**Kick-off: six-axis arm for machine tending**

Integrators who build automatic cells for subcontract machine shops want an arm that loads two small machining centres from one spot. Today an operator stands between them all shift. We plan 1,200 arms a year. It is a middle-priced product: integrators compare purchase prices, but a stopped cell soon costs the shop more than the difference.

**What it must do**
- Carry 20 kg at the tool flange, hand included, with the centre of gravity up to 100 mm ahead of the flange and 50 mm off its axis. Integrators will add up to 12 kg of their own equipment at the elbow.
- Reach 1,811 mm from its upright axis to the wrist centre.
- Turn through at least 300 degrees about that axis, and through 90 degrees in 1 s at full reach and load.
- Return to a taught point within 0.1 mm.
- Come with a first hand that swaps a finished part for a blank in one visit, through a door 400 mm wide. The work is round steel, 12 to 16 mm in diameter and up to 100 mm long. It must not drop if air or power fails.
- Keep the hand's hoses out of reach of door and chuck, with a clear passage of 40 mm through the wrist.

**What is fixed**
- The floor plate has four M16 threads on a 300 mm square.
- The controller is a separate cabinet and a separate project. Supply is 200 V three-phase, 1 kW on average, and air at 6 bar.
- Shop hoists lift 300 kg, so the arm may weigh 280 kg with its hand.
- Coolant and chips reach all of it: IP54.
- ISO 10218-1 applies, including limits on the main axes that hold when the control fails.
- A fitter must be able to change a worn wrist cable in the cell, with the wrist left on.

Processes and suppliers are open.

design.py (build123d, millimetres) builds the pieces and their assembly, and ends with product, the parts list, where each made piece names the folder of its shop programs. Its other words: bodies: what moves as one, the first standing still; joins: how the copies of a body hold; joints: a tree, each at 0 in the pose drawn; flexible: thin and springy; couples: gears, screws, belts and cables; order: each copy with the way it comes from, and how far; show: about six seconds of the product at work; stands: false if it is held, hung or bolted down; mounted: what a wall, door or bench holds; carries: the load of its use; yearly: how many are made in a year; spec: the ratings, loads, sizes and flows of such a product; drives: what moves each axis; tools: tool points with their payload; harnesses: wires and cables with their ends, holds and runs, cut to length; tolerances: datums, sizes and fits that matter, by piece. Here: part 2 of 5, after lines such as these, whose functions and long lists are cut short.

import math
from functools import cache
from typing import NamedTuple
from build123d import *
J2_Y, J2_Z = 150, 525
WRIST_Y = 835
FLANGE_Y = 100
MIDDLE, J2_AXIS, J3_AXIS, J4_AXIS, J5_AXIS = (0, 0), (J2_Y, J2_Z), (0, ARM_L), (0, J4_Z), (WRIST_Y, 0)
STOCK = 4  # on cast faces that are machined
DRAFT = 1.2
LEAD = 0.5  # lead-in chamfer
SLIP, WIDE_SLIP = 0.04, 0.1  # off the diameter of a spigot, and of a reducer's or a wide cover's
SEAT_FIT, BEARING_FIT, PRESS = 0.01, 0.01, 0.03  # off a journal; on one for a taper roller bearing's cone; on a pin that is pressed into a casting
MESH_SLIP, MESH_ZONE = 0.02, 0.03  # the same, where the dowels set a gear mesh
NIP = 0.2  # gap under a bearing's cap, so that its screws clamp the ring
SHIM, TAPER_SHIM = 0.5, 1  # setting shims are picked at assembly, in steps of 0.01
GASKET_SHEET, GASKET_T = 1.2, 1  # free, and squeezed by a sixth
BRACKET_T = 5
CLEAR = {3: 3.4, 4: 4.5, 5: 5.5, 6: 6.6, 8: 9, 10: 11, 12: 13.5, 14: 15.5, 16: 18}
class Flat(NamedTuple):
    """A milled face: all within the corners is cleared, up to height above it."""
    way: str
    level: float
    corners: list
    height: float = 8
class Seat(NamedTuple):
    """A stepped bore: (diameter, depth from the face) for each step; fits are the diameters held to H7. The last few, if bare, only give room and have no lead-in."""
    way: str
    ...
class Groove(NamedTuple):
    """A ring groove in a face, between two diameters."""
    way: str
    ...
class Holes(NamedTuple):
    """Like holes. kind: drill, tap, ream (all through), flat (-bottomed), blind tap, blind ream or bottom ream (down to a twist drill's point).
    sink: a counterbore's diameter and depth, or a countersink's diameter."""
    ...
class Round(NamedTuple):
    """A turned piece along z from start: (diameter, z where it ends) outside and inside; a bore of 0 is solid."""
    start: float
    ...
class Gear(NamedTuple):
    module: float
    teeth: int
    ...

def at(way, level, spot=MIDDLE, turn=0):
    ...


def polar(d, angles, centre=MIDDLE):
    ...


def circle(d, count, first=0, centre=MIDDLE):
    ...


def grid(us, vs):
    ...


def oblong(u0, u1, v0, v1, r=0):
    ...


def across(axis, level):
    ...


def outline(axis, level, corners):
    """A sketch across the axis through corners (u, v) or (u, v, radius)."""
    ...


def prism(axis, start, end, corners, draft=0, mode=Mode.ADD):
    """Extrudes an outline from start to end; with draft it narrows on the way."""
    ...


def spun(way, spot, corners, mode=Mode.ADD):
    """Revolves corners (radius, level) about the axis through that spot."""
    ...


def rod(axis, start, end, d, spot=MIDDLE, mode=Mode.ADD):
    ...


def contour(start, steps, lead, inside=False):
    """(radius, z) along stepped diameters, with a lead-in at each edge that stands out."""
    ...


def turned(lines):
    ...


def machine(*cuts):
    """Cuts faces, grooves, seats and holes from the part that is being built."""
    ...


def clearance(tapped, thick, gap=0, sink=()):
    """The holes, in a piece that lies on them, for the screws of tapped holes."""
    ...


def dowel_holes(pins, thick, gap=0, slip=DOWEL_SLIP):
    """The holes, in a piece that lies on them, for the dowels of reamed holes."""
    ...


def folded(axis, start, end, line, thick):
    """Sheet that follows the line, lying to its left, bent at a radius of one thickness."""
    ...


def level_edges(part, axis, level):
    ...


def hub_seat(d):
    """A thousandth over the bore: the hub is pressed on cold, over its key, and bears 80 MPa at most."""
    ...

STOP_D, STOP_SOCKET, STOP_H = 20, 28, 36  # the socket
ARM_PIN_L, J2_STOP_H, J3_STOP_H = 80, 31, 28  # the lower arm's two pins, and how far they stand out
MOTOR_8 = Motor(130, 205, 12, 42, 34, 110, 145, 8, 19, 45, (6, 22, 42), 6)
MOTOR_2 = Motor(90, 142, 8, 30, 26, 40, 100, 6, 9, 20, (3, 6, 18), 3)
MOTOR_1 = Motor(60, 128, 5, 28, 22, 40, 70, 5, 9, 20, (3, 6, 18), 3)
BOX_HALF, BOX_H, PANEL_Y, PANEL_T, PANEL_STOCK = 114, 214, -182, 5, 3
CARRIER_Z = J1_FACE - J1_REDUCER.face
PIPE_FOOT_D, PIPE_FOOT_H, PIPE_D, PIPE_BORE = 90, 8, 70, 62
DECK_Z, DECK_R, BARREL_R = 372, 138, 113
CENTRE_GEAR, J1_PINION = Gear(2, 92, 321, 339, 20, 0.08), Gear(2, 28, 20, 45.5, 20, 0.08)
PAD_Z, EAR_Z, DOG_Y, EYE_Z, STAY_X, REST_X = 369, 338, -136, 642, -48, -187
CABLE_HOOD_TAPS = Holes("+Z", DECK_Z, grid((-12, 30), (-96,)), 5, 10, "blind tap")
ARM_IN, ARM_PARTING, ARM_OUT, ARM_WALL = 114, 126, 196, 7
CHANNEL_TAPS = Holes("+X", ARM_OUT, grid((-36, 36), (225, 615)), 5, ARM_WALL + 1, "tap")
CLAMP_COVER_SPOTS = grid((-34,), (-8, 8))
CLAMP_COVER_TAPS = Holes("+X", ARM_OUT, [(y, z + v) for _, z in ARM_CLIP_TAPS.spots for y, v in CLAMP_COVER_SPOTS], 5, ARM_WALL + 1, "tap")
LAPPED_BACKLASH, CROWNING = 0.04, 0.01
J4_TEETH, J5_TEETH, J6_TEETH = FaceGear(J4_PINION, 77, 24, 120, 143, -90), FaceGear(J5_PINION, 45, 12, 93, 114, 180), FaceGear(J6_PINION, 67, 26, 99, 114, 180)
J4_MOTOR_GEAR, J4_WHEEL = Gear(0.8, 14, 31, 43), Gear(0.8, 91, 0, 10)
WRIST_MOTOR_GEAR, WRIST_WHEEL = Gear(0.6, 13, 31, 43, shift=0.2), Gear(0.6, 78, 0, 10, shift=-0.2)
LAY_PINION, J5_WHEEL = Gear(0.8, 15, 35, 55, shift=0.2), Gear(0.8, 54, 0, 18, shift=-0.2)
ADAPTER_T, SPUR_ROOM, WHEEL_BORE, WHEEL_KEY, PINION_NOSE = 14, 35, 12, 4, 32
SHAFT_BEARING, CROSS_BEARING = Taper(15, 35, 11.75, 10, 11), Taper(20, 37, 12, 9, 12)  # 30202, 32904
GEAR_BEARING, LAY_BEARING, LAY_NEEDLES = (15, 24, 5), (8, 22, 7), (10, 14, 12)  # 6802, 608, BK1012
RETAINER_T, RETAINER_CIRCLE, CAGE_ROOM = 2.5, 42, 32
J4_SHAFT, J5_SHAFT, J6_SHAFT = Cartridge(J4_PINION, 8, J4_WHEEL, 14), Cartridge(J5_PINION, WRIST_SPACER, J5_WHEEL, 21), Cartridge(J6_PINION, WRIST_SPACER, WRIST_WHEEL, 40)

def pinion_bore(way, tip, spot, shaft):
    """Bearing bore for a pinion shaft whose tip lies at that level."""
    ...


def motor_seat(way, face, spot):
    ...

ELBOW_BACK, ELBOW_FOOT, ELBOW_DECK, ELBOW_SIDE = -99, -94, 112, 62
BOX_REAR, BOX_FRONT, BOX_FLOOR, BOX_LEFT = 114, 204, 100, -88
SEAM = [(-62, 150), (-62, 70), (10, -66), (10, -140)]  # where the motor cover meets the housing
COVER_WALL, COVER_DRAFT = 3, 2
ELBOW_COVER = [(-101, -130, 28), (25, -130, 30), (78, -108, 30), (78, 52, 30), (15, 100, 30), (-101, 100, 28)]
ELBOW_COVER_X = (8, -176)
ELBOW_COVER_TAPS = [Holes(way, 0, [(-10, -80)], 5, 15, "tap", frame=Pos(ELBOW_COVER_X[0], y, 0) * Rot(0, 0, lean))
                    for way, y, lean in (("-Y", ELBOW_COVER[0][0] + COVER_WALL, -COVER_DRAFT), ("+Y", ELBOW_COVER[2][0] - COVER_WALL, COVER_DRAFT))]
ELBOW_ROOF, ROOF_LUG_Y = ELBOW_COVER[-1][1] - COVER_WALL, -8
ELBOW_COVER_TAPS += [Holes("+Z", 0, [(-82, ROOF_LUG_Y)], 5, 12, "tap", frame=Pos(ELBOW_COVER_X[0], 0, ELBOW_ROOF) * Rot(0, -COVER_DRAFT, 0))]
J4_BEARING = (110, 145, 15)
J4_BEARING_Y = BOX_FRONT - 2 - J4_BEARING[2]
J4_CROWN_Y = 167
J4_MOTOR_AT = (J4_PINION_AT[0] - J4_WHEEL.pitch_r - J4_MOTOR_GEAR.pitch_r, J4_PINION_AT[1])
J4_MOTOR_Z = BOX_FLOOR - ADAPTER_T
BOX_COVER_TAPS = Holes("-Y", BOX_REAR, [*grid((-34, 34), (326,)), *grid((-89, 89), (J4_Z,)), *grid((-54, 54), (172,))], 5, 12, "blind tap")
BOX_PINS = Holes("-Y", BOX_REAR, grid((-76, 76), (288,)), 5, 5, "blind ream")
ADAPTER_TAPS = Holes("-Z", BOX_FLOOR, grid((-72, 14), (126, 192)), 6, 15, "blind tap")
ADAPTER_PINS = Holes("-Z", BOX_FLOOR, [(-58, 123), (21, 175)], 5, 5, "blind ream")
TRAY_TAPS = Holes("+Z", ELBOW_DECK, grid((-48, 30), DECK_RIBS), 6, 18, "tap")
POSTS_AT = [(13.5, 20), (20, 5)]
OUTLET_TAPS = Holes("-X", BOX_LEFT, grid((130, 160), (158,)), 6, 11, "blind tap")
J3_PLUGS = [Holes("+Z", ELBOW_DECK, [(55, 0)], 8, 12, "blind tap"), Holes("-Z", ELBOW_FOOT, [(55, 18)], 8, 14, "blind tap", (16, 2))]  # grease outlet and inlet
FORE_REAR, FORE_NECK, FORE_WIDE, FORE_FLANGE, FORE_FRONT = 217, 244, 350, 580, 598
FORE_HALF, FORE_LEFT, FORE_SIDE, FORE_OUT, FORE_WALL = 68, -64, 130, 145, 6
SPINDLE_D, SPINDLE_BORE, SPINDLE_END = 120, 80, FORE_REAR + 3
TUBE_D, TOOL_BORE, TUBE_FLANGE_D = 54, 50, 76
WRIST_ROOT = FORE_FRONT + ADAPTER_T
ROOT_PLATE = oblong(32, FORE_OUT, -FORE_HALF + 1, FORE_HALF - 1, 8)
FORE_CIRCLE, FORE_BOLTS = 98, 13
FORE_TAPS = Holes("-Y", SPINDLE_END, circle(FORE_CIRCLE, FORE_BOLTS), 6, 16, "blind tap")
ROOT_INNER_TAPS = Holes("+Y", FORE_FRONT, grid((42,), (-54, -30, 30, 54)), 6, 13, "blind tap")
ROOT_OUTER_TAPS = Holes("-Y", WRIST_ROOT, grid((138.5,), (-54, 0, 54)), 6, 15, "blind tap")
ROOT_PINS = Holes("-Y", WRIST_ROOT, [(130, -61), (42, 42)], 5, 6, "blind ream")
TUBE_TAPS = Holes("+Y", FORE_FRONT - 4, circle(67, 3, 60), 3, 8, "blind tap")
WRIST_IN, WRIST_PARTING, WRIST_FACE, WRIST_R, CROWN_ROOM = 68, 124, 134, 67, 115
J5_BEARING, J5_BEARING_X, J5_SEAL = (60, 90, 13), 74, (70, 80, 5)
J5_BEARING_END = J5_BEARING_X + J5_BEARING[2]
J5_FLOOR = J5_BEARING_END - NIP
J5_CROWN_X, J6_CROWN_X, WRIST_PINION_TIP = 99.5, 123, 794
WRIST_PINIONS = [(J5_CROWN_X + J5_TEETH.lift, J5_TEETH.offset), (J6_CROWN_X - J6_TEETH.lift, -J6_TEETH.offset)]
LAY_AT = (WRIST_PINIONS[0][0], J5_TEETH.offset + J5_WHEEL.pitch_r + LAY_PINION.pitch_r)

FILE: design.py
WRIST_WHEELS = [LAY_AT, WRIST_PINIONS[1]]
WRIST_MOTOR_Z = 30.5
SPUR_SPAN = WRIST_WHEEL.pitch_r + WRIST_MOTOR_GEAR.pitch_r
WRIST_MOTORS = [(x - math.sqrt(SPUR_SPAN**2 - (WRIST_MOTOR_Z - abs(z)) ** 2), math.copysign(WRIST_MOTOR_Z, z)) for x, z in WRIST_WHEELS]
WRIST_PINION_BORES = [pinion_bore("-Y", WRIST_PINION_TIP, spot, shaft) for spot, shaft in zip(WRIST_PINIONS, (J5_SHAFT, J6_SHAFT))]
WRIST_FLOOR = WRIST_PINION_TIP - J5_SHAFT.floor
WRIST_POCKET_X, WHEEL_ROOM = 87, 49
WRIST_EARS = list(zip(WRIST_PINIONS, ((0, 195), (145, 270))))  # the retainer's screws stand outside the wheels, where a driver reaches them
WRIST_RETAINER_TAPS = Holes("-Y", WRIST_FLOOR, [spot for centre, angles in WRIST_EARS for spot in polar(56, angles, centre)], 3, 8, "blind tap", frame=Pos())
EAR_WAYS = Holes("-Y", WRIST_ROOT, [spot for centre, angles in WRIST_EARS for spot in polar(52, angles, centre)], 12, WRIST_FLOOR - WRIST_ROOT, "flat")
J5_RING_TAPS = Holes("+X", J5_FLOOR, circle(101, 8, 0, J5_AXIS), 4, 10, "blind tap", frame=Pos())
WRIST_COVER_TAPS = Holes("+X", WRIST_FACE, circle(124, 6, 0, J5_AXIS), 4, 9, "blind tap")
ROOT_INNER_HOLES = Holes("+Y", 675, ROOT_INNER_TAPS.spots, CLEAR[6], 675 - WRIST_ROOT, sink=(11, 43))
# Filler and drain lie at the two ends of the bath, which is emptied with the forearm pointing down
WRIST_PLUGS = [Holes("+Z", FORE_HALF, [(79, 630)], 8, 31, "tap", (16, 9)), Holes("+Y", WRIST_Y + FORE_HALF, [(110, 0)], 8, 11, "tap", (16, 1))]
NEEDLE_SEAT = LAY_NEEDLES[1] - PRESS  # a drawn cup takes R7 in light metal
WRIST_CUTS = [
    Flat("+X", WRIST_FACE, oblong(WRIST_Y - WRIST_R - 1, 950, -115, 115, 40), 12),
    Seat("+X", WRIST_FACE, J5_AXIS, [(CROWN_ROOM, WRIST_FACE - J5_FLOOR), (J5_BEARING[1], WRIST_FACE - J5_BEARING_X), (78, WRIST_FACE - WRIST_IN)], (CROWN_ROOM, J5_BEARING[1])), J5_RING_TAPS, WRIST_COVER_TAPS,
    Flat("-X", WRIST_IN, oblong(735, 950, -115, 115, 40), STOCK), Seat("-X", WRIST_IN, J5_AXIS, [(J5_SEAL[1], J5_SEAL[2])], (J5_SEAL[1],)),
    Flat("-Y", WRIST_ROOT, oblong(-12, 190, -112, 112, 40), 6),
    *[Seat("-Y", WRIST_ROOT, spot, [(WHEEL_ROOM, WRIST_FLOOR - WRIST_ROOT)]) for spot in (*WRIST_PINIONS, LAY_AT)], *[Seat("-Y", WRIST_ROOT, spot, [(24, SPUR_ROOM)]) for spot in WRIST_MOTORS],
    Seat("-Y", WRIST_FLOOR, LAY_AT, [(NEEDLE_SEAT, LAY_NEEDLES[2])], (NEEDLE_SEAT,)), Holes("-Y", WRIST_FLOOR, [(125, 47)], 10, 20),  # oil way
    *WRIST_PINION_BORES, EAR_WAYS, WRIST_RETAINER_TAPS, ROOT_OUTER_TAPS, ROOT_PINS, ROOT_INNER_HOLES, *WRIST_PLUGS]


def wrist_side():
    with BuildSketch(across("X", WRIST_PARTING)) as side:
        with BuildLine():
            Polyline((WRIST_Y, FORE_HALF), (WRIST_ROOT - 5, FORE_HALF), (WRIST_ROOT - 5, -FORE_HALF), (WRIST_Y, -FORE_HALF))
            ThreePointArc((WRIST_Y, -FORE_HALF), (WRIST_Y + FORE_HALF, 0), (WRIST_Y, FORE_HALF))
        make_face()
    return side.sketch.face()


@cache
def wrist_body():
    inner = WRIST_IN + 3
    with BuildPart() as body:
        extrude(wrist_side(), FORE_OUT - WRIST_PARTING, taper=DRAFT)
        fillet([e for e in level_edges(body, "X", FORE_OUT) if e.center().Y > WRIST_ROOT], 9)
        extrude(-wrist_side(), WRIST_PARTING - ROOT_PLATE[0][0], taper=DRAFT)
        prism("Z", -80, 80, [(20, 626), (inner, 695, 60), (inner, 920), (20, 920)], mode=Mode.SUBTRACT)
        spun("+X", J5_AXIS, [(0, WRIST_IN - 3), (WRIST_R - 2, WRIST_IN - 3), (WRIST_R - 1, inner + 1), (0, inner + 1)])
        prism("X", 30, WRIST_POCKET_X, oblong(684, 760, -56, 56, 16), 3, Mode.SUBTRACT)
        fillet(level_edges(body, "X", WRIST_POCKET_X), 6)
    return body.part


@cache
def wrist_room():
    """The oil bath that joins the spur gears' room to the crown wheels'."""
    with BuildPart() as room:
        spun("+X", J5_AXIS, [(0, 60), (35, 60), (37, J5_FLOOR + STOCK, 3), (52, J5_FLOOR + STOCK, 4), (54, FORE_OUT), (0, FORE_OUT)])
        prism("Z", -56, 56, oblong(WRIST_POCKET_X + 6, 137, 690, 747, 4))
        prism("Y", 745, 806, oblong(102, 118, 34, 48, 3))
        for spot in (*WRIST_PINIONS, LAY_AT):
            rod("Y", WRIST_ROOT - 6, WRIST_FLOOR - STOCK, 42, spot)
        for spot in WRIST_PINIONS:
            rod("Y", WRIST_ROOT, 756, 26, spot)
            rod("Y", 755, 800, 16, spot)
    return room.part


def make_wrist_housing():
    with BuildPart() as housing:
        add(wrist_body())
        add(wrist_room(), mode=Mode.SUBTRACT)
        machine(*WRIST_CUTS)
    return housing.part


# ---- Tilting body: a disc on J5 and a ring round J6
DISC_IN, DISC_FACE, DISC_R, BEVEL_ROOM = 30, 58, 66, 111
RING_BACK, RING_FACE, RING_R = 35, 80, 61
J6_BEARING, J6_BEARING_Y, J6_SEAL, NECK_SEAL, NECK_SEAL_Y = (70, 100, 13), 65, (80, 95, 8), (55, 65, 5), 38
DISC_HOLES = Holes("-X", DISC_IN - 1, polar(121, (75, 90, 172.5, 187.5, 270, 285)), CLEAR[4], DISC_FACE - DISC_IN + 1, sink=(7.5, 11))
J6_CAP_TAPS = Holes("+Y", RING_FACE, circle(111, 6, 30), 4, 10, "blind tap")
BEVEL_PLUGS = [Holes(way, z, [(0, 56)], 8, 14, "tap", (16, 3)) for way, z in (("+Z", RING_R), ("-Z", -RING_R))]  # vent and drain of the bevel gears' room
RING_TAPS = Holes("-X", -RING_R, grid((52,), (-14, 14)), 5, 9, "blind tap", (8, 3))  # for a clamp on the user's hoses
TILT_CUTS = [
    Flat("+X", DISC_FACE, oblong(-110, 130, -110, 110, 40), 6), Seat("+X", DISC_FACE, MIDDLE, [(BEVEL_ROOM, 17), (104, 23)], (BEVEL_ROOM,)),
    Flat("+Y", RING_FACE, oblong(-105, 105, -105, 105, 40), 6),
    Seat("+Y", RING_FACE, MIDDLE, [(J6_BEARING[1], RING_FACE - J6_BEARING_Y), (95, 37), (NECK_SEAL[1], RING_FACE - NECK_SEAL_Y), (57, 48)], (J6_BEARING[1], NECK_SEAL[1])), J6_CAP_TAPS, DISC_HOLES,
    RING_TAPS, *BEVEL_PLUGS]


@cache
def tilt_body():
    with BuildPart() as body:
        for way, other, r, back, face, blend in (("+X", "Y", DISC_R, DISC_IN, DISC_FACE, 12), ("+Y", "X", RING_R, RING_BACK, RING_FACE, 16)):
            with BuildPart():
                spun(way, MIDDLE, [(0, back - 1.5), (r, back - 1.5, blend), (r, face + 6), (0, face + 6)])
                prism(other, -70, 70, [(back - 1, 0), (back + 0.5, 70), (face + 4, 70), (face + 5.5, 0), (face + 4, -70), (back + 0.5, -70)], mode=Mode.INTERSECT)
        for hand in (1, -1):
            prism("Z", 0, hand * 50, [(DISC_IN + 2, 10), (DISC_FACE + 4, 10), (DISC_FACE + 4, RING_FACE + 4), (10, RING_FACE + 4), (10, RING_BACK + 3), (DISC_IN + 2, RING_BACK + 3)], DRAFT)
    return body.part


def make_tilting_body():
    with BuildPart() as body:
        add(tilt_body())
        machine(*TILT_CUTS)
    return body.part


# ---- Moulded motor covers
SHOULDER_COVER = [(-240, 227, 30), (-240, -18, 40), (-200, -82, 40), (-20, -82, 22), (-20, 40, 10), (80, 90, 30), (80, 227, 30)]
SHOULDER_Z, SHOULDER_END = (DECK_Z + 4, 610), 24
SHOULDER_ROOF = SHOULDER_Z[1] - COVER_WALL
STAY_FRAME = Pos(0, SHOULDER_COVER[2][1] + COVER_WALL, SHOULDER_Z[0]) * Rot(-COVER_DRAFT, 0, 0)
STAY_REAR_TAPS = Holes("-Y", 0, grid((STAY_X,), (22, 95)), 5, BRACKET_T, "tap", frame=STAY_FRAME)
STAY_TOP_TAP, TAB_TOP_TAP = [Holes("+Z", SHOULDER_ROOF, [spot], 5, BRACKET_T, "tap") for spot in ((STAY_X, 12), (-36, J2_Y))]
SHOULDER_HOLES = [clearance(taps, COVER_WALL) for taps in (STAY_REAR_TAPS, STAY_TOP_TAP, TAB_TOP_TAP)]
SHOULDER_NOTCH = oblong(-58, 60, -45, 82), 520  # for the motors' cables
END_LEAN, NOTCH_LEAN = 3, 4  # of the open end and of the notch, where the mould's halves shut on each other
ELBOW_COVER_HOLES = [clearance(taps, COVER_WALL) for taps in ELBOW_COVER_TAPS]


@cache
def shoulder_form(wall=0):
    top = SHOULDER_Z[1] - wall
    with BuildPart() as form:
        with BuildSketch(across("Z", SHOULDER_Z[0])):
            add(outline("Z", 0, SHOULDER_COVER))
            if wall:
                offset(amount=-wall)
        extrude(amount=top - SHOULDER_Z[0], taper=COVER_DRAFT)
        fillet(level_edges(form, "Z", top), 13 - wall)
        with Locations(Pos(-190, 84, SHOULDER_Z[1] + 60) * Rot(0, 93.5, 0)):  # the valley between the two motors
            Cylinder(60 + wall, 600, mode=Mode.SUBTRACT)
    return form.part


@cache
def shoulder_opening():
    """The open end toward the J2 barrel, and the notch."""
    end = [(SHOULDER_END - (SHOULDER_Z[1] - z) * math.tan(math.radians(END_LEAN)), z) for z in (DECK_Z, SHOULDER_Z[1] + 5)]
    with BuildPart() as opening:
        prism("Y", -130, 275, end + [(130, z) for _, z in end[::-1]])
        prism("Z", DECK_Z, SHOULDER_NOTCH[1], SHOULDER_NOTCH[0], NOTCH_LEAN)
    return opening.part


def make_shoulder_cover(holes=SHOULDER_HOLES):
    with BuildPart() as cover:
        add(shoulder_form())
        add(shoulder_form(COVER_WALL), mode=Mode.SUBTRACT)
        add(shoulder_opening(), mode=Mode.SUBTRACT)
        machine(*holes)
    return cover.part


@cache
def elbow_cover_form(wall=0):
    end = ELBOW_COVER_X[1] + wall
    with BuildSketch(across("X", ELBOW_COVER_X[0])) as rim:
        add(outline("Z", 0, ELBOW_COVER))
        if wall:
            offset(amount=-wall)
    with BuildPart() as form:
        extrude(-rim.sketch.face(), ELBOW_COVER_X[0] - end, taper=COVER_DRAFT)
        fillet(level_edges(form, "X", end), 18 - wall)
    return form.part


@cache
def elbow_cover_opening():
    """The housing's side of the seam."""
    with BuildPart() as opening:
        prism("Y", -150, 150, [*[(x - 2, z) for x, z in SEAM], (40, SEAM[-1][1]), (40, SEAM[0][1])])
    return opening.part


def make_elbow_cover(holes=ELBOW_COVER_HOLES):
    with BuildPart() as cover:
        add(elbow_cover_form())
        add(elbow_cover_form(COVER_WALL), mode=Mode.SUBTRACT)
        add(elbow_cover_opening(), mode=Mode.SUBTRACT)
        machine(*holes)
    return cover.part


# ---- Valve hood on the elbow
HOOD_HALF, HOOD_BACK, HOOD_FRONT, HOOD_T, TRAY_T = 99, -152, 76, 1.5, 4
HOOD_LINE = [(HOOD_HALF, ELBOW_DECK + 1), (HOOD_HALF, 220), (50, 273), (-50, 273), (-HOOD_HALF, 220), (-HOOD_HALF, ELBOW_DECK + 1)]
TRAY_HALF, TRAY_TOP = HOOD_HALF - HOOD_T, ELBOW_DECK + TRAY_T
HOOD_TAPS = [Holes(way, x, grid((-132, 60), (ELBOW_DECK + 15,)), 4, TRAY_T, "tap") for way, x in (("+X", TRAY_HALF), ("-X", -TRAY_HALF))]
BACK_TAPS = Holes("-Y", HOOD_BACK, [*grid((-70, 70), (ELBOW_DECK + 15,)), (20, 145), (20, 256)], 4, TRAY_T, "tap")
VALVE_TAPS = Holes("+Z", TRAY_TOP, grid((-42, 42), (-90,)), 4, TRAY_T, "tap")
POST_HOLES = Holes("+Z", TRAY_TOP, POSTS_AT, CLEAR[5], TRAY_T)
TIE_POST_TAP = Holes("+Z", TRAY_TOP, [(68, -128)], 5, TRAY_T, "tap")
TRAY_ACCESS = Holes("+Z", TRAY_TOP, [*J3_PLUGS[0].spots, (-75, ROOF_LUG_Y)], 16, TRAY_T)  # to the grease outlet and the cover's screw
HOOD_HOLES = [clearance(taps, HOOD_T) for taps in HOOD_TAPS]


def make_valve_hood():
    with BuildPart() as hood:
        folded("Y", HOOD_BACK, HOOD_FRONT, HOOD_LINE, HOOD_T)
        machine(*HOOD_HOLES)
    return hood.part


def make_hood_back():
    with BuildPart() as plate:
        prism("Y", HOOD_BACK, HOOD_BACK - HOOD_T, [(x, z, 3) for x, z in HOOD_LINE])
        machine(clearance(BACK_TAPS, HOOD_T))
    return plate.part


def make_valve_tray():
    with BuildPart() as tray:
        rim = ELBOW_DECK + 24
        folded("Y", HOOD_BACK + 12, 74, [(-TRAY_HALF, rim), (-TRAY_HALF, ELBOW_DECK), (TRAY_HALF, ELBOW_DECK), (TRAY_HALF, rim)], TRAY_T)
        folded("X", -84, 84, [(HOOD_BACK, 266), (HOOD_BACK, ELBOW_DECK), (HOOD_BACK + 20, ELBOW_DECK)], TRAY_T)
        for x0, x1 in ((-90, 5), (35, 90)):
            prism("Y", HOOD_BACK, HOOD_BACK + TRAY_T, oblong(x0, x1, rim, 280, 3), mode=Mode.SUBTRACT)
        machine(clearance(TRAY_TAPS, TRAY_T), *HOOD_TAPS, BACK_TAPS, VALVE_TAPS, TIE_POST_TAP, POST_HOLES, TRAY_ACCESS)
    return tray.part


# ---- Outlet bracket round the J4 motor, cable channel and cable hood
OUTLET_X, OUTLET_Y, OUTLET_Z, OUTLET_T = -168, (86, 206), (-66.5, 134), 2.5
OUTLET_POST = J4_MOTOR_Z - OUTLET_Z[0] - OUTLET_T
OUTLET_POST_TAP = Holes("-Z", J4_MOTOR_Z, [(-6, 190)], 5, 9.5, "blind tap")
TOOL_SOCKET_AT, AIR_OUTLET_AT = (112, 30), (112, -15)
CHANNEL_T, CHANNEL_HALF, CHANNEL_H, CHANNEL_Z = 1.5, 26, 38, (175, 655)
CABLE_HOOD_X, CABLE_HOOD_SIDE = (-19, 38), 45
COUPLING_HOLE = Holes("+X", CABLE_HOOD_SIDE + BRACKET_T, [(-38, 526)], 14, BRACKET_T)
CABLE_HOOD_LINE = [(-108, DECK_Z), (-81, DECK_Z), (-81, 470), (-60, 553), (26, 553)]


def make_outlet_bracket():
    with BuildPart() as bracket:
        folded("Y", *OUTLET_Y, [(BOX_LEFT - OUTLET_T, 170), (BOX_LEFT - OUTLET_T, OUTLET_Z[1]), (OUTLET_X, OUTLET_Z[1]), (OUTLET_X, OUTLET_Z[0]), (10, OUTLET_Z[0])], OUTLET_T)
        for corners in ([(80, 92), (118, 118), (118, 180), (80, 180)], [(212, 86), (172, 86, 6), (172, 180), (212, 180)]):
            prism("X", OUTLET_X - 1, 0, corners, mode=Mode.SUBTRACT)
        machine(clearance(OUTLET_TAPS, OUTLET_T), clearance(OUTLET_POST_TAP, OUTLET_T, OUTLET_POST),
                Holes("-X", OUTLET_X, [TOOL_SOCKET_AT], 20, OUTLET_T), Holes("-X", OUTLET_X, [AIR_OUTLET_AT], 14, OUTLET_T))
    return bracket.part


def make_cable_channel():
    with BuildPart() as channel:
        half = [(ARM_OUT, 45), (ARM_OUT, CHANNEL_HALF - CHANNEL_T), (ARM_OUT + CHANNEL_H, CHANNEL_HALF - CHANNEL_T)]
        folded("Z", *CHANNEL_Z, half + [(x, -y) for x, y in half[::-1]], CHANNEL_T)
        machine(clearance(CHANNEL_TAPS, CHANNEL_T))
    return channel.part


def make_clamp_cover():
    with BuildPart() as cover:
        folded("Z", -22, 22, [(ARM_OUT + 26, 22), (ARM_OUT + 41, 22), (ARM_OUT + 41, -22), (ARM_OUT, -22), (ARM_OUT, -42)], CHANNEL_T)
        machine(clearance(CLAMP_COVER_TAPS._replace(spots=CLAMP_COVER_SPOTS), CHANNEL_T))
    return cover.part


def make_cable_hood():
    roof, side = CABLE_HOOD_LINE[-1][1], CABLE_HOOD_SIDE
    with BuildPart() as hood:
        folded("X", *CABLE_HOOD_X, CABLE_HOOD_LINE, BRACKET_T)
        folded("Y", -53, CABLE_HOOD_LINE[-1][0], [(30, roof), (side, roof), (side, 505)], BRACKET_T)
        machine(clearance(CABLE_HOOD_TAPS, BRACKET_T), COUPLING_HOLE)
    return hood.part


# ---- Rear cover of the J4 gearbox
BOX_COVER_T = 6
BOX_COVER_Y = BOX_REAR - GASKET_T - BOX_COVER_T
BOX_COVER = [(-38, 335, 10), (38, 335, 10), (99, 277, 10), (99, 222, 10), (64, 161, 10), (-64, 161, 10), (-99, 222, 10), (-99, 277, 10)]
J4_PLATE_TAPS = Holes("-Y", BOX_COVER_Y, circle(128, 9, 0, J4_AXIS), 5, BOX_COVER_T, "tap")
BOX_COVER_HOLES = clearance(BOX_COVER_TAPS, BOX_COVER_T, GASKET_T, (10, 2))
BOX_COVER_PIN_HOLES = dowel_holes(BOX_PINS, BOX_COVER_T, GASKET_T)
BOX_COVER_CUTS = [Seat("-Y", BOX_COVER_Y, J4_AXIS, [(114, BOX_COVER_T + 0.5)], (114,)), BOX_COVER_HOLES, J4_PLATE_TAPS, BOX_COVER_PIN_HOLES]


def make_gearbox_cover():
    with BuildPart() as cover:
        prism("Y", BOX_COVER_Y, BOX_COVER_Y + BOX_COVER_T, BOX_COVER)
        machine(*BOX_COVER_CUTS)
    return cover.part


# ---- Gears, shafts and hubs
BEVEL_MODULE, CROSS_TEETH, FLANGE_TEETH, BEVEL_TOE, BEVEL_RUN, BEVEL_BACKLASH = 2.5, 42, 36, 0.855, (0.78, 1.1), LAPPED_BACKLASH / 2
CROWN_ROOT = 0.8  # the narrowest that a crown's gaps get, in modules
CROSS_HEAD, CROSS_SEAT, CROSS_GEAR_BACK, CROSS_OUT, CROSS_END = 32, 19, 53, 100, 134
CROSS_KEYS = [(CROSS_HEAD, (6, 38.5, 52.5)), (CROSS_SEAT, (6, 101.5, 119.5))]
KEY_SIDES = [Rot(0, 0, turn) for turn in (0, 180)]  # each wheel on the cross shaft is pressed on over two keys
SHAFT_SHIM, CROSS_SHIM = (15.1, 21, TAPER_SHIM), (20.1, 28, TAPER_SHIM)  # they bear on the cones only
J4_SHIM, J5_SHIM, J6_SHIM = (110.2, 120, SHIM), (60.2, 69, SHIM), (70.2, 79, SHIM)  # between each axis's bearing and its gear, to set the backlash
BONDED_SEAL = (6, 11, 1)  # under each forearm bolt and stack screw, whose head stands in the oil
PINION_COLLAR = (19, 3)
LAY_SEAT, LAY_WHEEL_Z, LAY_KEY = 10, 18, (3, 20, 32)
MOTOR_KEYWAY_END = MOTOR_1.key[2] + 0.3
CLIP_GROOVE = (14.3, 13, 14.1)  # DIN 471, 15 mm
WRIST_GEAR_CONE = (19, 28.5)  # from the journal down to the neck: it keeps the slender pinion square to its wheel
SUN_D, SUN_KEY = 90, (6, 322, 338)
J1_SEAL, J1_BEARING, J4_FRONT_SEAL, J4_REAR_SEAL = (70, 100, 14), (80, 100, 10), (120, 135, 8), (84, 94, 5)

CABLE_PIPE = Round(CARRIER_Z - PIPE_FOOT_H, [(PIPE_FOOT_D + 2 * PRESS, CARRIER_Z - 0.1), (PIPE_D, 363)], [(PIPE_BORE, 363)], 1)
STOP_PIN, ARM_STOP_PIN = [Round(0, [(STOP_D + PRESS, length)], lead=1) for length in (STOP_SOCKET + STOP_H, ARM_PIN_L)]
ARM_PIN_TAP = Holes("+Z", ARM_PIN_L, [MIDDLE], 6, 14, "blind tap")  # for the J2 buffer's screw, and to draw the pin
CENTRE_BLANK = Round(CENTRE_GEAR.start, [(CENTRE_GEAR.tip_d, CENTRE_GEAR.end)], [(SUN_D, CENTRE_GEAR.end)])
J1_PINION_BLANK = Round(J1_PINION.start, [(J1_PINION.tip_d, J1_PINION.end)], [(MOTOR_8.shaft, J1_PINION.end)])
END_WASHER = Round(0, [(24, 4)], lead=0.3)
END_WASHER_HOLE = Holes("+Z", 4, [MIDDLE], CLEAR[6], 4, sink=(2.24 * 6,))
J4_CROWN = Round(J4_CROWN_Y - J4_BEARING_Y - 3, [(J4_BEARING[0] - SLIP, J4_CROWN_Y - J4_BEARING_Y + SHIM), (J4_SHIM[1], -12), (J4_TEETH.outer, 0)], [(SPINDLE_BORE, -7.5), (110, -3.5), (J4_TEETH.inner, 0)])
J4_NECK_END = J4_CROWN_Y - J4_CROWN.inside[0][1]
J4_NECK = Round(102, [(J4_REAR_SEAL[0], 124), (110 - SLIP, J4_NECK_END)], [(SPINDLE_BORE, J4_NECK_END)], 1)
J4_SPINDLE = Round(J4_BEARING_Y + 3.5, [(J4_BEARING[0] - SEAT_FIT, BOX_FRONT - 2), (SPINDLE_D - SLIP, SPINDLE_END)], [(SPINDLE_BORE, SPINDLE_END)])
J4_CAP = Round(BOX_FRONT - 2, [(J4_BEARING[1] - WIDE_SLIP, BOX_FRONT + NIP), (170, 215)], [(131, 207), (J4_FRONT_SEAL[1], 215)])
J4_PLATE = Round(100, [(142, BOX_COVER_Y - GASKET_T), (114 - WIDE_SLIP, 110)], [(86, 105), (J4_REAR_SEAL[1], 110)])
# The wrist's cable passes J4 in a channel that stands still: a groove in the guide, closed by the liner. Beyond it, it winds on the liner, clear of the turning tube
LINER_D, GROOVE_W, GUIDE_MOUTH = 57, 9, (FORE_NECK + 2, 264)
GROOVE_R = (LINER_D + GROOVE_W) / 2
CABLE_GUIDE = Round(87, [(112, J4_PLATE.start), (J4_PLATE.inside[0][0] - WIDE_SLIP, 101.5), (SPINDLE_BORE - 1, GUIDE_MOUTH[1])], [(92, 95), (LINER_D, GUIDE_MOUTH[1])])
# The liner's collar lies in a recess of the guide, under the cable seal. Its two flats keep it from turning, and the groove open
COLLAR_D, COLLAR_T = 60, 2
COLLAR_END = CABLE_GUIDE.inside[0][1] + COLLAR_T

CABLE_LINER = Round(CABLE_GUIDE.inside[0][1], [(COLLAR_D, COLLAR_END), (LINER_D - WIDE_SLIP, 360)], [(TUBE_D + 1, 360)], 0.3)
COLLAR_FLATS = [Flat("-Z", COLLAR_END + 1, oblong(side * LINER_D / 2, side * COLLAR_D, -25, 25, 12), COLLAR_T + 1) for side in (1, -1)]
COLLAR_RECESS = Flat("-Z", COLLAR_END, oblong(-LINER_D / 2 - WIDE_SLIP, LINER_D / 2 + WIDE_SLIP, -COLLAR_D / 2 - 1, COLLAR_D / 2 + 1, 12), COLLAR_T)
GUIDE_FLARE = [(GROOVE_W / 2, GUIDE_MOUTH[0], 4), (GROOVE_W / 2, GUIDE_MOUTH[0] + 13, 20), (24, GUIDE_MOUTH[1] + 14, 4)]
GUIDE_NOTCH = Flat("+X", 15, GUIDE_FLARE + [(-y, z, r) for y, z, r in GUIDE_FLARE[::-1]], 26)
CABLE_SEAL = Round(CABLE_GUIDE.start, [(CABLE_GUIDE.inside[0][0] + 2.5, CABLE_LINER.start)], [(TUBE_D, CABLE_LINER.start)], 1.5)
CABLE_SEAL_HOLE = Holes("-Z", CABLE_SEAL.start, [(GROOVE_R, 0)], GROOVE_W, 8)
TUBE_FLANGE = Round(FORE_FRONT - 4, [(TUBE_FLANGE_D - SLIP, FORE_FRONT)], [(TUBE_D + 0.1, FORE_FRONT)], 0.3)
TUBE_REAR = 85
THROUGH_TUBE = Round(TUBE_REAR, [(TUBE_D, FORE_FRONT)], [(TOOL_BORE, FORE_FRONT)], 0.6)
J5_NOSE, J5_NOSE_END = 42, CROSS_OUT - CROSS_BEARING.width + CROSS_BEARING.cup
CROSS_IN = DISC_FACE - 2
J5_HUB = Round(CROSS_IN, [(BEVEL_ROOM - SLIP, DISC_FACE), (2 * DISC_R, 66.5), (J5_SEAL[0], J5_BEARING_X), (J5_BEARING[0] - SEAT_FIT, J5_BEARING_END + NIP), (J5_NOSE - SLIP, J5_NOSE_END)],
               [(CROSS_BEARING.d, CROSS_IN + CROSS_BEARING.width), (31, CROSS_OUT - CROSS_BEARING.width), (CROSS_BEARING.d, J5_NOSE_END)])
J5_HUB_RECESS = Groove("-Z", CROSS_IN, 56, 103, 4)  # lightens the wrist
J5_RING_T = 3.5
J5_RING = Round(J5_BEARING_END, [(CROWN_ROOM - 0.3, J5_BEARING_END + J5_RING_T)], [(82, J5_BEARING_END + J5_RING_T)])
J5_CROWN = Round(J5_BEARING_END + SHIM - J5_CROWN_X, [(J5_SHIM[1], -11), (80, -8.5), (J5_TEETH.outer, 0)], [(J5_NOSE, -4), (J5_TEETH.inner, 0)])
J6_HUB_END = J6_CROWN_X - CROSS_OUT - TAPER_SHIM
J6_CROWN = Round(J6_CROWN_X - CROSS_END, [(104, -7), (J6_TEETH.outer, 0), (32, J6_HUB_END)], [(CROSS_SEAT, J6_HUB_END)])
J6_CROWN_RECESS = Groove("+Z", 0, 44, J6_TEETH.inner, 3)
CROSS_SHAFT = Round(37.5, [(hub_seat(CROSS_HEAD), CROSS_GEAR_BACK), (36, CROSS_IN - TAPER_SHIM), (CROSS_BEARING.bore + BEARING_FIT, CROSS_OUT + NIP), (hub_seat(CROSS_SEAT), CROSS_END - 0.5)], lead=0.3)
CROSS_SPACER = Round(CROSS_IN + CROSS_BEARING.cone, [(25, CROSS_OUT - CROSS_BEARING.cone - TAPER_SHIM)], [(CROSS_SHIM[0], CROSS_OUT - CROSS_BEARING.cone - TAPER_SHIM)], 0.3)
CROSS_SHIMS_X = CROSS_IN - TAPER_SHIM, CROSS_SPACER.outside[0][1], CROSS_OUT  # they set the bevel gear, the preload and the J6 crown wheel
LAYSHAFT = Round(0.5 - LAY_BEARING[2], [(LAY_BEARING[0] + BEARING_FIT / 2, 0), (LAY_SEAT - 0.1, LAY_WHEEL_Z), (hub_seat(LAY_SEAT), LAY_PINION.start), (LAY_PINION.tip_d, LAY_PINION.end), (LAY_NEEDLES[0] - SEAT_FIT, 70.5)], lead=0.3)
WRIST_COVER = Round(WRIST_FACE - 3, [(CROWN_ROOM - WIDE_SLIP, WRIST_FACE), (2 * WRIST_R, FORE_OUT)], [(109, 135), (40, 141), (0, FORE_OUT)], 1)
J6_CAP = Round(RING_FACE - 2, [(J6_BEARING[1] - SLIP, RING_FACE + NIP), (2 * RING_R, 90)], [(91, 82), (J6_SEAL[1], 90)])
FLANGE = Round(J6_BEARING_Y + 3.5 - FLANGE_Y, [(J6_BEARING[0] - SEAT_FIT, RING_FACE - 2 - FLANGE_Y), (J6_SEAL[0], 0)], [(TOOL_BORE, 0)])

# Between the forearm's bolts, four screws and a dowel hold neck, crown wheel, shim and bearing to the spindle, with or without the forearm
BETWEEN_BOLTS = circle(FORE_CIRCLE, FORE_BOLTS, 180 / FORE_BOLTS)
STACK_TAPS = Holes("-Z", J4_SPINDLE.start, [BETWEEN_BOLTS[k] for k in (1, 4, 8, 11)], 6, 14, "blind tap")
STACK_PIN = Holes("-Z", J4_SPINDLE.start, [BETWEEN_BOLTS[6]], 5, 6, "blind ream")
STACK_GRIP = J4_SPINDLE.start - J4_NECK.outside[0][1]
J4_CROWN_HOLES = [Holes("+Z", J4_CROWN.inside[0][1], spots, d, J4_CROWN.inside[0][1] - J4_CROWN.start) for spots, d in ((FORE_TAPS.spots + STACK_TAPS.spots, CLEAR[6]), (STACK_PIN.spots, 5.1))]
J4_NECK_HOLES = [Holes("+Z", J4_NECK_END, FORE_TAPS.spots + STACK_TAPS.spots, CLEAR[6], J4_NECK_END - J4_NECK.outside[0][1]), Holes("+Z", J4_NECK_END, STACK_PIN.spots, 5.1, 5, "flat")]
J4_SPINDLE_HOLES = Holes("-Z", J4_SPINDLE.start, FORE_TAPS.spots, CLEAR[6], 30)
J4_CAP_HOLES = Holes("+Z", 215, circle(157, 8, 22.5), CLEAR[5], 11, sink=(9.5, 5.5))
J4_PLATE_HOLES = Holes("-Z", J4_PLATE.start, circle(128, 9), CLEAR[5], 6)
GUIDE_TAPS = Holes("-Z", J4_PLATE.start, circle(103, 3, 60), 3, 6.5, "blind tap")
GUIDE_HOLES = clearance(GUIDE_TAPS, J4_PLATE.start - CABLE_GUIDE.start, 0, (6, 2.5))
TUBE_FLANGE_HOLES = Holes("+Z", FORE_FRONT, TUBE_TAPS.spots, CLEAR[3], 4, sink=(2.24 * 3,))
J5_HUB_TAPS = [Holes("+Z", 66.5, DISC_HOLES.spots, 4, 8.5, "tap"), Holes("+Z", J5_BEARING_END + NIP, circle(51, 8), 5, 13, "blind tap")]
J5_RING_HOLES = Holes("+Z", J5_RING.outside[0][1], circle(101, 8), CLEAR[4], J5_RING_T, sink=(2.24 * 4,))
J5_CROWN_HOLES = Holes("+Z", J5_CROWN.inside[0][1], J5_HUB_TAPS[1].spots, CLEAR[5], J5_CROWN.inside[0][1] - J5_CROWN.start)
PULLER_HOLES = Holes("+Z", -J6_CROWN_RECESS.depth, circle(68, 6), 20, 9)  # they lighten it too
WRIST_COVER_HOLES = Holes("+Z", FORE_OUT, circle(124, 6), CLEAR[4], 11, sink=(7.5, 6))
J6_CAP_HOLES = Holes("+Z", 90, J6_CAP_TAPS.spots, CLEAR[4], 10, sink=(7.5, 5))
FLANGE_HOLES = Holes("+Z", 0, circle(60, 8), CLEAR[4], 32, sink=(7.5, 11))
TOOL_TAPS, TOOL_PIN = Holes("+Z", 0, circle(70, 8, 22.5), 4, 10, "blind tap"), Holes("+Z", 0, polar(72, [11.25]), 4, 6, "blind ream")
FLANGE_GEAR_TAPS = Holes("-Z", -J6_BEARING_Y - 3, FLANGE_HOLES.spots, 4, 10.5, "blind tap")
CROSS_TAP = Holes("+Z", CROSS_SHAFT.outside[-1][1], [MIDDLE], 6, 13, "blind tap")


def cut_teeth(gear):
    root, tip = gear.root_d / 2, gear.tip_d / 2 + 0.05
    first = max(root, gear.pitch_r * math.cos(math.radians(gear.pressure)))
    radii = [root] * (first > root) + [first + (tip - first) * (k / 4) ** (1.5 if gear.teeth < 30 else 1) for k in range(5)]
    flank = [polar(2 * r, [math.degrees(gear.half_gap(r))])[0] for r in radii]
    with BuildSketch() as gap:
        with BuildLine():
            for side in (flank, [(x, -y) for x, y in flank]):
                Polyline((root, 0), *side[:-4])
                for arc in (side[-5:-2], side[-3:]) if gear.teeth < 30 else (side[-5::2],):
                    ThreePointArc(*arc)
                Line(side[-1], (tip + gear.module, 0))
        make_face()
    with BuildSketch(Plane.XY.offset(gear.start)) as gaps:
        with PolarLocations(0, gear.teeth, 180 / gear.teeth):
            add(gap.sketch)
    extrude(gaps.sketch, gear.end - gear.start, dir=(0, 0, 1), mode=Mode.SUBTRACT)


def keyway_reach(bore, width):
    return bore / 2 + 0.4 * width + 0.2  # DIN 6885


def cut_keyway(bore, width, start, end, twin=False):
    reach = keyway_reach(bore, width)
    prism("Z", start, end, oblong(-reach if twin else 0, reach, -width / 2, width / 2), mode=Mode.SUBTRACT)


def key_at(shaft, key):
    return at("+X", shaft / 2 - 0.6 * key[0], (0, (key[1] + key[2]) / 2), 90)


def make_key(key):
    with BuildPart() as part:
        with BuildSketch():
            SlotOverall(key[2] - key[1], key[0])
        extrude(amount=key[0])
    return part.part


def cut_key_seat(shaft, key, side=Pos()):
    add(side * key_at(shaft, key) * make_key(key), mode=Mode.SUBTRACT)


def cut_groove(groove):
    spun("+Z", MIDDLE, oblong(groove[0] / 2, 9, *groove[1:]), Mode.SUBTRACT)


def cut_neck(corners):
    spun("+Z", MIDDLE, corners, Mode.SUBTRACT)


def crown_flank(crown, x, z, side):
    """The y of a gap's flank: as far to that side as the pinion's tooth comes while the two roll together."""
    pinion, drop, reaches = crown.pinion._replace(backlash=0), crown.lift - z, []
    for k in range(-100, 101):
        lean = k / 100 * math.acos(2 * drop / pinion.tip_d)
        turn = (lean - side * (math.pi / pinion.teeth - pinion.half_gap(drop / math.cos(lean)))) / crown.ratio
        reaches.append(side * (drop * math.tan(lean) - crown.offset - x * math.sin(turn)) / math.cos(turn))
    return side * max(reaches)


def crown_gap(crown, x):
    """The rim of one gap across x: down a flank, through the round root and up again."""
    module = crown.pinion.module
    levels = [0.05 - (crown.depth - 0.25 * module + 0.05) * k / 7 for k in range(8)]
    toe, heel = [math.sqrt(d**2 / 4 - crown.offset**2) for d in (crown.inner, crown.outer)]
    ease = CROWNING * ((2 * x - toe - heel) / (heel - toe)) ** 2
    left, right = [[Vector(x, crown_flank(crown, x, z, side) + side * ease, z) for z in levels] for side in (1, -1)]
    middle, half = (left[-1] + right[-1]) / 2, Vector(0, max(left[-1].Y - right[-1].Y, CROWN_ROOT * module + 0.05) / 2)
    left[-1], right[-1] = middle + half, middle - half
    down, up = [Edge.make_spline(flank, parameters=[k / 7 for k in range(8)]) for flank in (left, right[::-1])]
    return [down, Edge.make_three_point_arc(left[-1], middle - Vector(0, 0, 0.4 * module), right[-1]), up, Edge.make_line(right[0], left[0])]


def crown_gaps(crown, count):
    """Rims of one gap, from inside the crown to outside it."""
    start, end = [math.sqrt(d**2 / 4 - (crown.offset + side * 1.5 * crown.pinion.module) ** 2) for d, side in ((crown.inner, 1), (crown.outer, -1.5))]
    return [crown_gap(crown, start + (end - start) * k / (count - 1)) for k in range(count)]


def cut_gaps(rims, teeth, first):
    with BuildPart() as gap:
        loft([Face(Wire(rim)) for rim in rims], ruled=len(rims) == 2)
    with PolarLocations(0, teeth, first):
        add(gap.part, mode=Mode.SUBTRACT)


def cut_crown(crown):
    cut_gaps(crown_gaps(crown, 8), crown.teeth, crown.first)


def bevel_flank(teeth, mate, share):
    """A point on a gap's flank at the heel, from root (0) to tip (1) of the stub teeth; the cone's apex is the origin."""
    cone = math.atan2(teeth, mate)
    pitch_r, back_r = BEVEL_MODULE * teeth / 2, BEVEL_MODULE * teeth / 2 / math.cos(cone)
    radius = back_r + BEVEL_MODULE * (1.85 * share - 1.05)
    half = Gear(BEVEL_MODULE, teeth / math.cos(cone), 0, 0, 20, BEVEL_BACKLASH).half_gap(radius)
    rise = radius * math.cos(half) - back_r
    return Vector(pitch_r + rise * math.cos(cone), radius * math.sin(half), rise * math.sin(cone) - BEVEL_MODULE * mate / 2)


def bevel_face(teeth, mate):
    """Heel and toe of the tip cone."""
    cone, addendum = math.atan2(teeth, mate), 0.8 * BEVEL_MODULE
    r, z = BEVEL_MODULE * teeth / 2 + addendum * math.cos(cone), addendum * math.sin(cone) - BEVEL_MODULE * mate / 2
    return (r, z), (r * BEVEL_TOE, z * BEVEL_TOE)


def bevel_gap(teeth, mate, size):
    """The rim of one gap, down a flank, through the round root and up again, at that share of the cone's length."""
    left = [bevel_flank(teeth, mate, share) * size for share in (1.1, 0.6, 0.135)]
    right, root = [Vector(p.X, -p.Y, p.Z) for p in left], bevel_flank(teeth, mate, 0) * size
    return [Edge.make_three_point_arc(*points) for points in (left, (left[2], (root.X, 0, root.Z), right[2]), right[::-1])] + [Edge.make_line(right[0], left[0])]


def cut_bevel(teeth, mate, first):
    cut_gaps([bevel_gap(teeth, mate, size) for size in BEVEL_RUN], teeth, first)


def cross_gear_lines():
    heel, toe = bevel_face(CROSS_TEETH, FLANGE_TEETH)
    return contour(-CROSS_GEAR_BACK, [(2 * heel[0], heel[1])], LEAD)[:-2] + [heel, toe], contour(-CROSS_GEAR_BACK, [(CROSS_HEAD, toe[1])], LEAD, True)


def flange_gear_lines():
    heel, toe = bevel_face(FLANGE_TEETH, CROSS_TEETH)
    back, top, neck = FLANGE_GEAR_TAPS.level, 1 - NECK_SEAL_Y, NECK_SEAL[0] / 2
    outer = contour(back, [(J6_BEARING[0] - SLIP, SHIM - J6_BEARING_Y), (J6_SHIM[1], -60), (2 * heel[0], heel[1])], LEAD)[:-2]
    return outer + [heel, toe, (neck, toe[1]), (neck, top - LEAD), (neck - LEAD, top)], contour(back, [(TOOL_BORE, top)], LEAD, True)


def motor_gear_blank(gear):
    shoulder = WRIST_GEAR_CONE[1] if gear is WRIST_MOTOR_GEAR else 23
    return Round(4, [(18, 8), (GEAR_BEARING[0] - SEAT_FIT, shoulder), (gear.tip_d, gear.end)], [(MOTOR_1.shaft, 21), (CLEAR[3], gear.end)], 0.2)


def motor_gear_neck(gear):
    """Where the hob runs out; on the wrist's gear it rises to the journal as a cone."""
    if gear is WRIST_MOTOR_GEAR:
        r, rim, (start, knee) = gear.root_d / 2 - 0.05, GEAR_BEARING[0] / 2, WRIST_GEAR_CONE
        return [(rim + 0.5, gear.start), (r, gear.start, 1), (r, knee, 1), (rim, start), (rim + 0.5, start)]
    r, over, start = gear.root_d / 2 - 0.1, gear.tip_d / 2 + 0.5, motor_gear_blank(gear).outside[1][1]
    return [(over, gear.start), (r, gear.start, 1), (r, start, 1), (over, start)]


def pinion_blank(shaft):
    journal, collar = SHAFT_BEARING.bore + BEARING_FIT, PINION_COLLAR[1] - PINION_NOSE
    return Round(0.5 - shaft.reach - shaft.hub, [(hub_seat(WHEEL_BORE), -shaft.reach), (journal, -PINION_NOSE), (PINION_COLLAR[0], collar + 10), (shaft.pinion.tip_d, 0)], lead=0.3)


def pinion_neck(shaft):
    """Where the hob runs out; it rises to the collar as a cone."""
    r, end, collar = shaft.pinion.root_d / 2 - 0.05, shaft.pinion.start, PINION_COLLAR[1] - PINION_NOSE
    over = max(shaft.pinion.tip_d, PINION_COLLAR[0]) / 2 + 0.5
    return [(over, end), (r, end, 1), (r, end - 4, 1), (PINION_COLLAR[0] / 2, collar), (over, collar)]


def pinion_key(shaft):
    return WHEEL_KEY, -shaft.reach - 0.5 - min(shaft.hub - 2, 18), -shaft.reach - 0.5


def pinion_tap(shaft):
    return Holes("-Z", pinion_blank(shaft).start, [MIDDLE], 4, 10, "blind tap")


def wheel_blank(gear, length, bore=WHEEL_BORE, hub=SHAFT_SHIM[1]):
    return Round(0, [(gear.tip_d, gear.end), (hub, length)], [(bore, length)], 0.3)


def cup_spacer(shaft):
    return Round(0, [(SHAFT_BEARING.d - WIDE_SLIP, shaft.spacer)], [(31, shaft.spacer)], 0.3)


LAY_WHEEL = wheel_blank(WRIST_WHEEL, LAY_PINION.start - LAY_WHEEL_Z, LAY_SEAT, 20)
J4_WHEEL_HOLES = Holes("-Z", 0, circle(RETAINER_CIRCLE, 6, 30), 14, J4_WHEEL.end)  # the retainer's screws pass them, and a puller's hooks


def puller_taps(gear):
    return Holes("-Z", 0, circle(30, 2, 90), 5, gear.end, "tap")


def plain_round(piece, *cuts):
    with BuildPart() as part:
        turned(piece.lines)
        machine(*cuts)
    return part.part


def keyed_gear(blank, gear, key, key_end=None, holes=()):
    with BuildPart() as wheel:
        turned(blank.lines)
        cut_teeth(gear)
        cut_keyway(blank.inside[0][0], key, blank.start, key_end or blank.inside[0][1])
        machine(*holes)
    return wheel.part


def motor_gear(gear):
    with BuildPart() as part:
        add(keyed_gear(motor_gear_blank(gear), gear, MOTOR_1.key[0], MOTOR_KEYWAY_END))
        cut_groove(CLIP_GROOVE)
        cut_neck(motor_gear_neck(gear))
    return part.part


def pinion_shaft(shaft):
    with BuildPart() as part:
        turned(pinion_blank(shaft).lines)
        cut_neck(pinion_neck(shaft))
        cut_teeth(shaft.pinion)
        cut_key_seat(WHEEL_BORE, pinion_key(shaft))
        machine(pinion_tap(shaft))
    return part.part


def spur_wheel(shaft):
    return keyed_gear(wheel_blank(shaft.wheel, shaft.hub), shaft.wheel, WHEEL_KEY, holes=[J4_WHEEL_HOLES if shaft is J4_SHAFT else puller_taps(shaft.wheel)])


def make_cable_pipe():
    return plain_round(CABLE_PIPE)


def make_stop_pin():
    return plain_round(STOP_PIN)


def make_arm_stop_pin():
    return plain_round(ARM_STOP_PIN, ARM_PIN_TAP)


def make_centre_gear():
    return keyed_gear(CENTRE_BLANK, CENTRE_GEAR, SUN_KEY[0])


def make_j1_pinion():
    return keyed_gear(J1_PINION_BLANK, J1_PINION, MOTOR_8.key[0])


def make_end_washer():
    return plain_round(END_WASHER, END_WASHER_HOLE)


def make_j4_motor_gear():
    return motor_gear(J4_MOTOR_GEAR)


def make_wrist_motor_gear():
    return motor_gear(WRIST_MOTOR_GEAR)


def make_j4_spur_wheel():
    return spur_wheel(J4_SHAFT)


def make_j5_spur_wheel():
    return spur_wheel(J5_SHAFT)


def make_j6_spur_wheel():
    return spur_wheel(J6_SHAFT)


def make_j4_pinion_shaft():
    return pinion_shaft(J4_SHAFT)


def make_j5_pinion_shaft():
    return pinion_shaft(J5_SHAFT)


def make_j6_pinion_shaft():
    return pinion_shaft(J6_SHAFT)


def make_j4_cup_spacer():
    return plain_round(cup_spacer(J4_SHAFT))


def make_wrist_cup_spacer():
    return plain_round(cup_spacer(J5_SHAFT))


def make_layshaft():
    with BuildPart() as shaft:
        turned(LAYSHAFT.lines)
        cut_teeth(LAY_PINION)
        cut_key_seat(LAY_SEAT, LAY_KEY)
    return shaft.part


def make_lay_wheel():
    return keyed_gear(LAY_WHEEL, WRIST_WHEEL, LAY_KEY[0], holes=[puller_taps(WRIST_WHEEL)])


def make_j4_crown_wheel():
    with BuildPart() as wheel:
        turned(J4_CROWN.lines)
        machine(*J4_CROWN_HOLES)
        cut_crown(J4_TEETH)
    return wheel.part


def make_j5_crown_wheel():
    with BuildPart() as wheel:
        turned(J5_CROWN.lines)
        machine(J5_CROWN_HOLES)
        cut_crown(J5_TEETH)
    return wheel.part


def make_j6_crown_wheel():
    with BuildPart() as wheel:
        turned(J6_CROWN.lines)
        machine(J6_CROWN_RECESS, PULLER_HOLES)
        cut_keyway(CROSS_SEAT, CROSS_KEYS[1][1][0], J6_CROWN.start, J6_HUB_END, twin=True)
        cut_crown(J6_TEETH)
    return wheel.part


def make_cross_bevel_gear():
    with BuildPart() as gear:
        turned(cross_gear_lines())
        cut_keyway(CROSS_HEAD, CROSS_KEYS[0][1][0], -CROSS_GEAR_BACK, 0, twin=True)
        cut_bevel(CROSS_TEETH, FLANGE_TEETH, 0)
    return gear.part


def make_flange_bevel_gear():
    with BuildPart() as gear:
        turned(flange_gear_lines())
        machine(FLANGE_GEAR_TAPS)
        cut_bevel(FLANGE_TEETH, CROSS_TEETH, 180 / FLANGE_TEETH)
    return gear.part


def make_cross_shaft():
    with BuildPart() as shaft:
        turned(CROSS_SHAFT.lines)
        for seat, key in CROSS_KEYS:
            for side in KEY_SIDES:
                cut_key_seat(seat, key, side)
        machine(CROSS_TAP)
    return shaft.part


def make_cross_spacer():
    return plain_round(CROSS_SPACER)


def make_j4_neck():
    return plain_round(J4_NECK, *J4_NECK_HOLES)


def make_j4_spindle():
    return plain_round(J4_SPINDLE, J4_SPINDLE_HOLES, STACK_TAPS, STACK_PIN)


def make_j4_cap():
    return plain_round(J4_CAP, J4_CAP_HOLES)


def make_j4_plate():
    return plain_round(J4_PLATE, J4_PLATE_HOLES, GUIDE_TAPS)


def make_j4_cable_guide():
    """With its three screws out it is drawn backward, with liner and cable; wrist and through tube stay on."""
    with BuildPart() as guide:
        turned(CABLE_GUIDE.lines)
        prism("Z", CABLE_GUIDE.start, GUIDE_MOUTH[1], oblong(0, GROOVE_R + GROOVE_W / 2, -GROOVE_W / 2, GROOVE_W / 2), mode=Mode.SUBTRACT)
        machine(GUIDE_NOTCH, COLLAR_RECESS, GUIDE_HOLES)
    return guide.part


def make_j4_cable_liner():
    return plain_round(CABLE_LINER, *COLLAR_FLATS)


def make_j4_cable_seal():
    """It stands still in the cable guide and wipes the greased through tube. A knife cut from its rim lets the wrist cable in; the seat presses that shut, and the bore onto the tube."""
    return plain_round(CABLE_SEAL, CABLE_SEAL_HOLE)


def make_tube_flange():
    return plain_round(TUBE_FLANGE, TUBE_FLANGE_HOLES)


def make_through_tube():
    return plain_round(THROUGH_TUBE)


def make_j5_hub():
    return plain_round(J5_HUB, J5_HUB_RECESS, *J5_HUB_TAPS)


def make_j5_clamp_ring():
    return plain_round(J5_RING, J5_RING_HOLES)


WRIST_GLASS_TAP = Holes("+Z", FORE_OUT, [(-34, 0)], 16, 10, "tap")


def make_wrist_cover():
    return plain_round(WRIST_COVER, WRIST_COVER_HOLES, WRIST_GLASS_TAP)


def make_j6_cap():
    return plain_round(J6_CAP, J6_CAP_HOLES)


def make_tool_flange():
    return plain_round(FLANGE, FLANGE_HOLES, TOOL_TAPS, TOOL_PIN)


# ---- Motor adapters, plates and gaskets
ADAPTER = oblong(-112, 27, BOX_REAR, BOX_FRONT, 8)
J4_MOTOR_TAPS = Holes("-Z", J4_MOTOR_Z, circle(MOTOR_2.bolt_circle, 4, 45, J4_MOTOR_AT), 6, 9.5, "blind tap")
ADAPTER_HOLES = clearance(ADAPTER_TAPS, ADAPTER_T, 0, (11, 7))
J4_DRAIN = Holes("-Z", J4_MOTOR_Z, [(0, 150)], 8, ADAPTER_T, "tap")  # in the floor of the bath
ADAPTER_PIN_HOLES, WRIST_ADAPTER_PIN_HOLES = [dowel_holes(pins, ADAPTER_T, slip=MESH_SLIP) for pins in (ADAPTER_PINS, ROOT_PINS)]
ADAPTER_CUTS = [motor_seat("-Z", J4_MOTOR_Z, J4_MOTOR_AT), J4_MOTOR_TAPS, OUTLET_POST_TAP, J4_DRAIN, ADAPTER_HOLES, ADAPTER_PIN_HOLES]
WRIST_MOTOR_TAPS = Holes("-Y", FORE_FRONT, [spot for centre in WRIST_MOTORS for spot in polar(MOTOR_1.bolt_circle, (45, 135, 225), centre)], 5, 9, "blind tap")
WRIST_ADAPTER_CUTS = [*[motor_seat("-Y", FORE_FRONT, spot) for spot in WRIST_MOTORS], WRIST_MOTOR_TAPS, Seat("+Y", WRIST_ROOT, LAY_AT, [LAY_BEARING[1:], (17, LAY_BEARING[2] + 1)], LAY_BEARING[1:2]),
                      Holes("-Y", FORE_FRONT, ROOT_INNER_TAPS.spots + ROOT_OUTER_TAPS.spots, CLEAR[6], ADAPTER_T), WRIST_ADAPTER_PIN_HOLES]
PANEL = oblong(-106, 106, 24, 201, 5)
PANEL_IN, PANEL_OUT = PANEL_Y - GASKET_T, PANEL_Y - GASKET_T - PANEL_T
SOCKET_AT, BATTERY_AT, BOARD_AT, INLETS = (0, 66), (-44, 138), (44, 150), grid((-72, 72), (66,))
BOARD, BOARD_T, BOARD_LIFT, BOARD_SPOTS = (64, 44), 1.6, 8, grid((-27, 27), (-17, 17))
SOCKET_SPOTS, BATTERY_SPOTS, CELL_SPOTS, LID_SPOTS = grid((-51.5, 51.5), (-16, 16)), grid((-34, 34), (-34, 34)), grid((-14, 14), (-14, 14)), grid((-34, 34), (0,))
SOCKET_TAPS, BATTERY_TAPS = [Holes("-Y", PANEL_OUT, [(x + u, z + v) for u, v in spots], 4, PANEL_T, "tap") for (x, z), spots in ((SOCKET_AT, SOCKET_SPOTS), (BATTERY_AT, BATTERY_SPOTS))]
BOARD_TAPS = Holes("+Y", PANEL_IN, [(BOARD_AT[0] + u, BOARD_AT[1] + v) for u, v in BOARD_SPOTS], 3, PANEL_T, "tap")
EARTH_BAR_AT, EARTH_BAR, EARTH_BAR_SPOTS = (38, 112), (68, 10, 10), grid((-29, 29), (0,))
EARTH_BAR_TAPS = Holes("+Y", PANEL_IN, [(EARTH_BAR_AT[0] + u, EARTH_BAR_AT[1] + v) for u, v in EARTH_BAR_SPOTS], 4, PANEL_T, "tap")
EARTH_WASHER = (5.3, 10, 0.6)
PANEL_BRACKET_TAPS = Holes("+Y", PANEL_IN, grid((-39, -25), (101,)), 5, PANEL_T, "tap")
DOG_T = 12
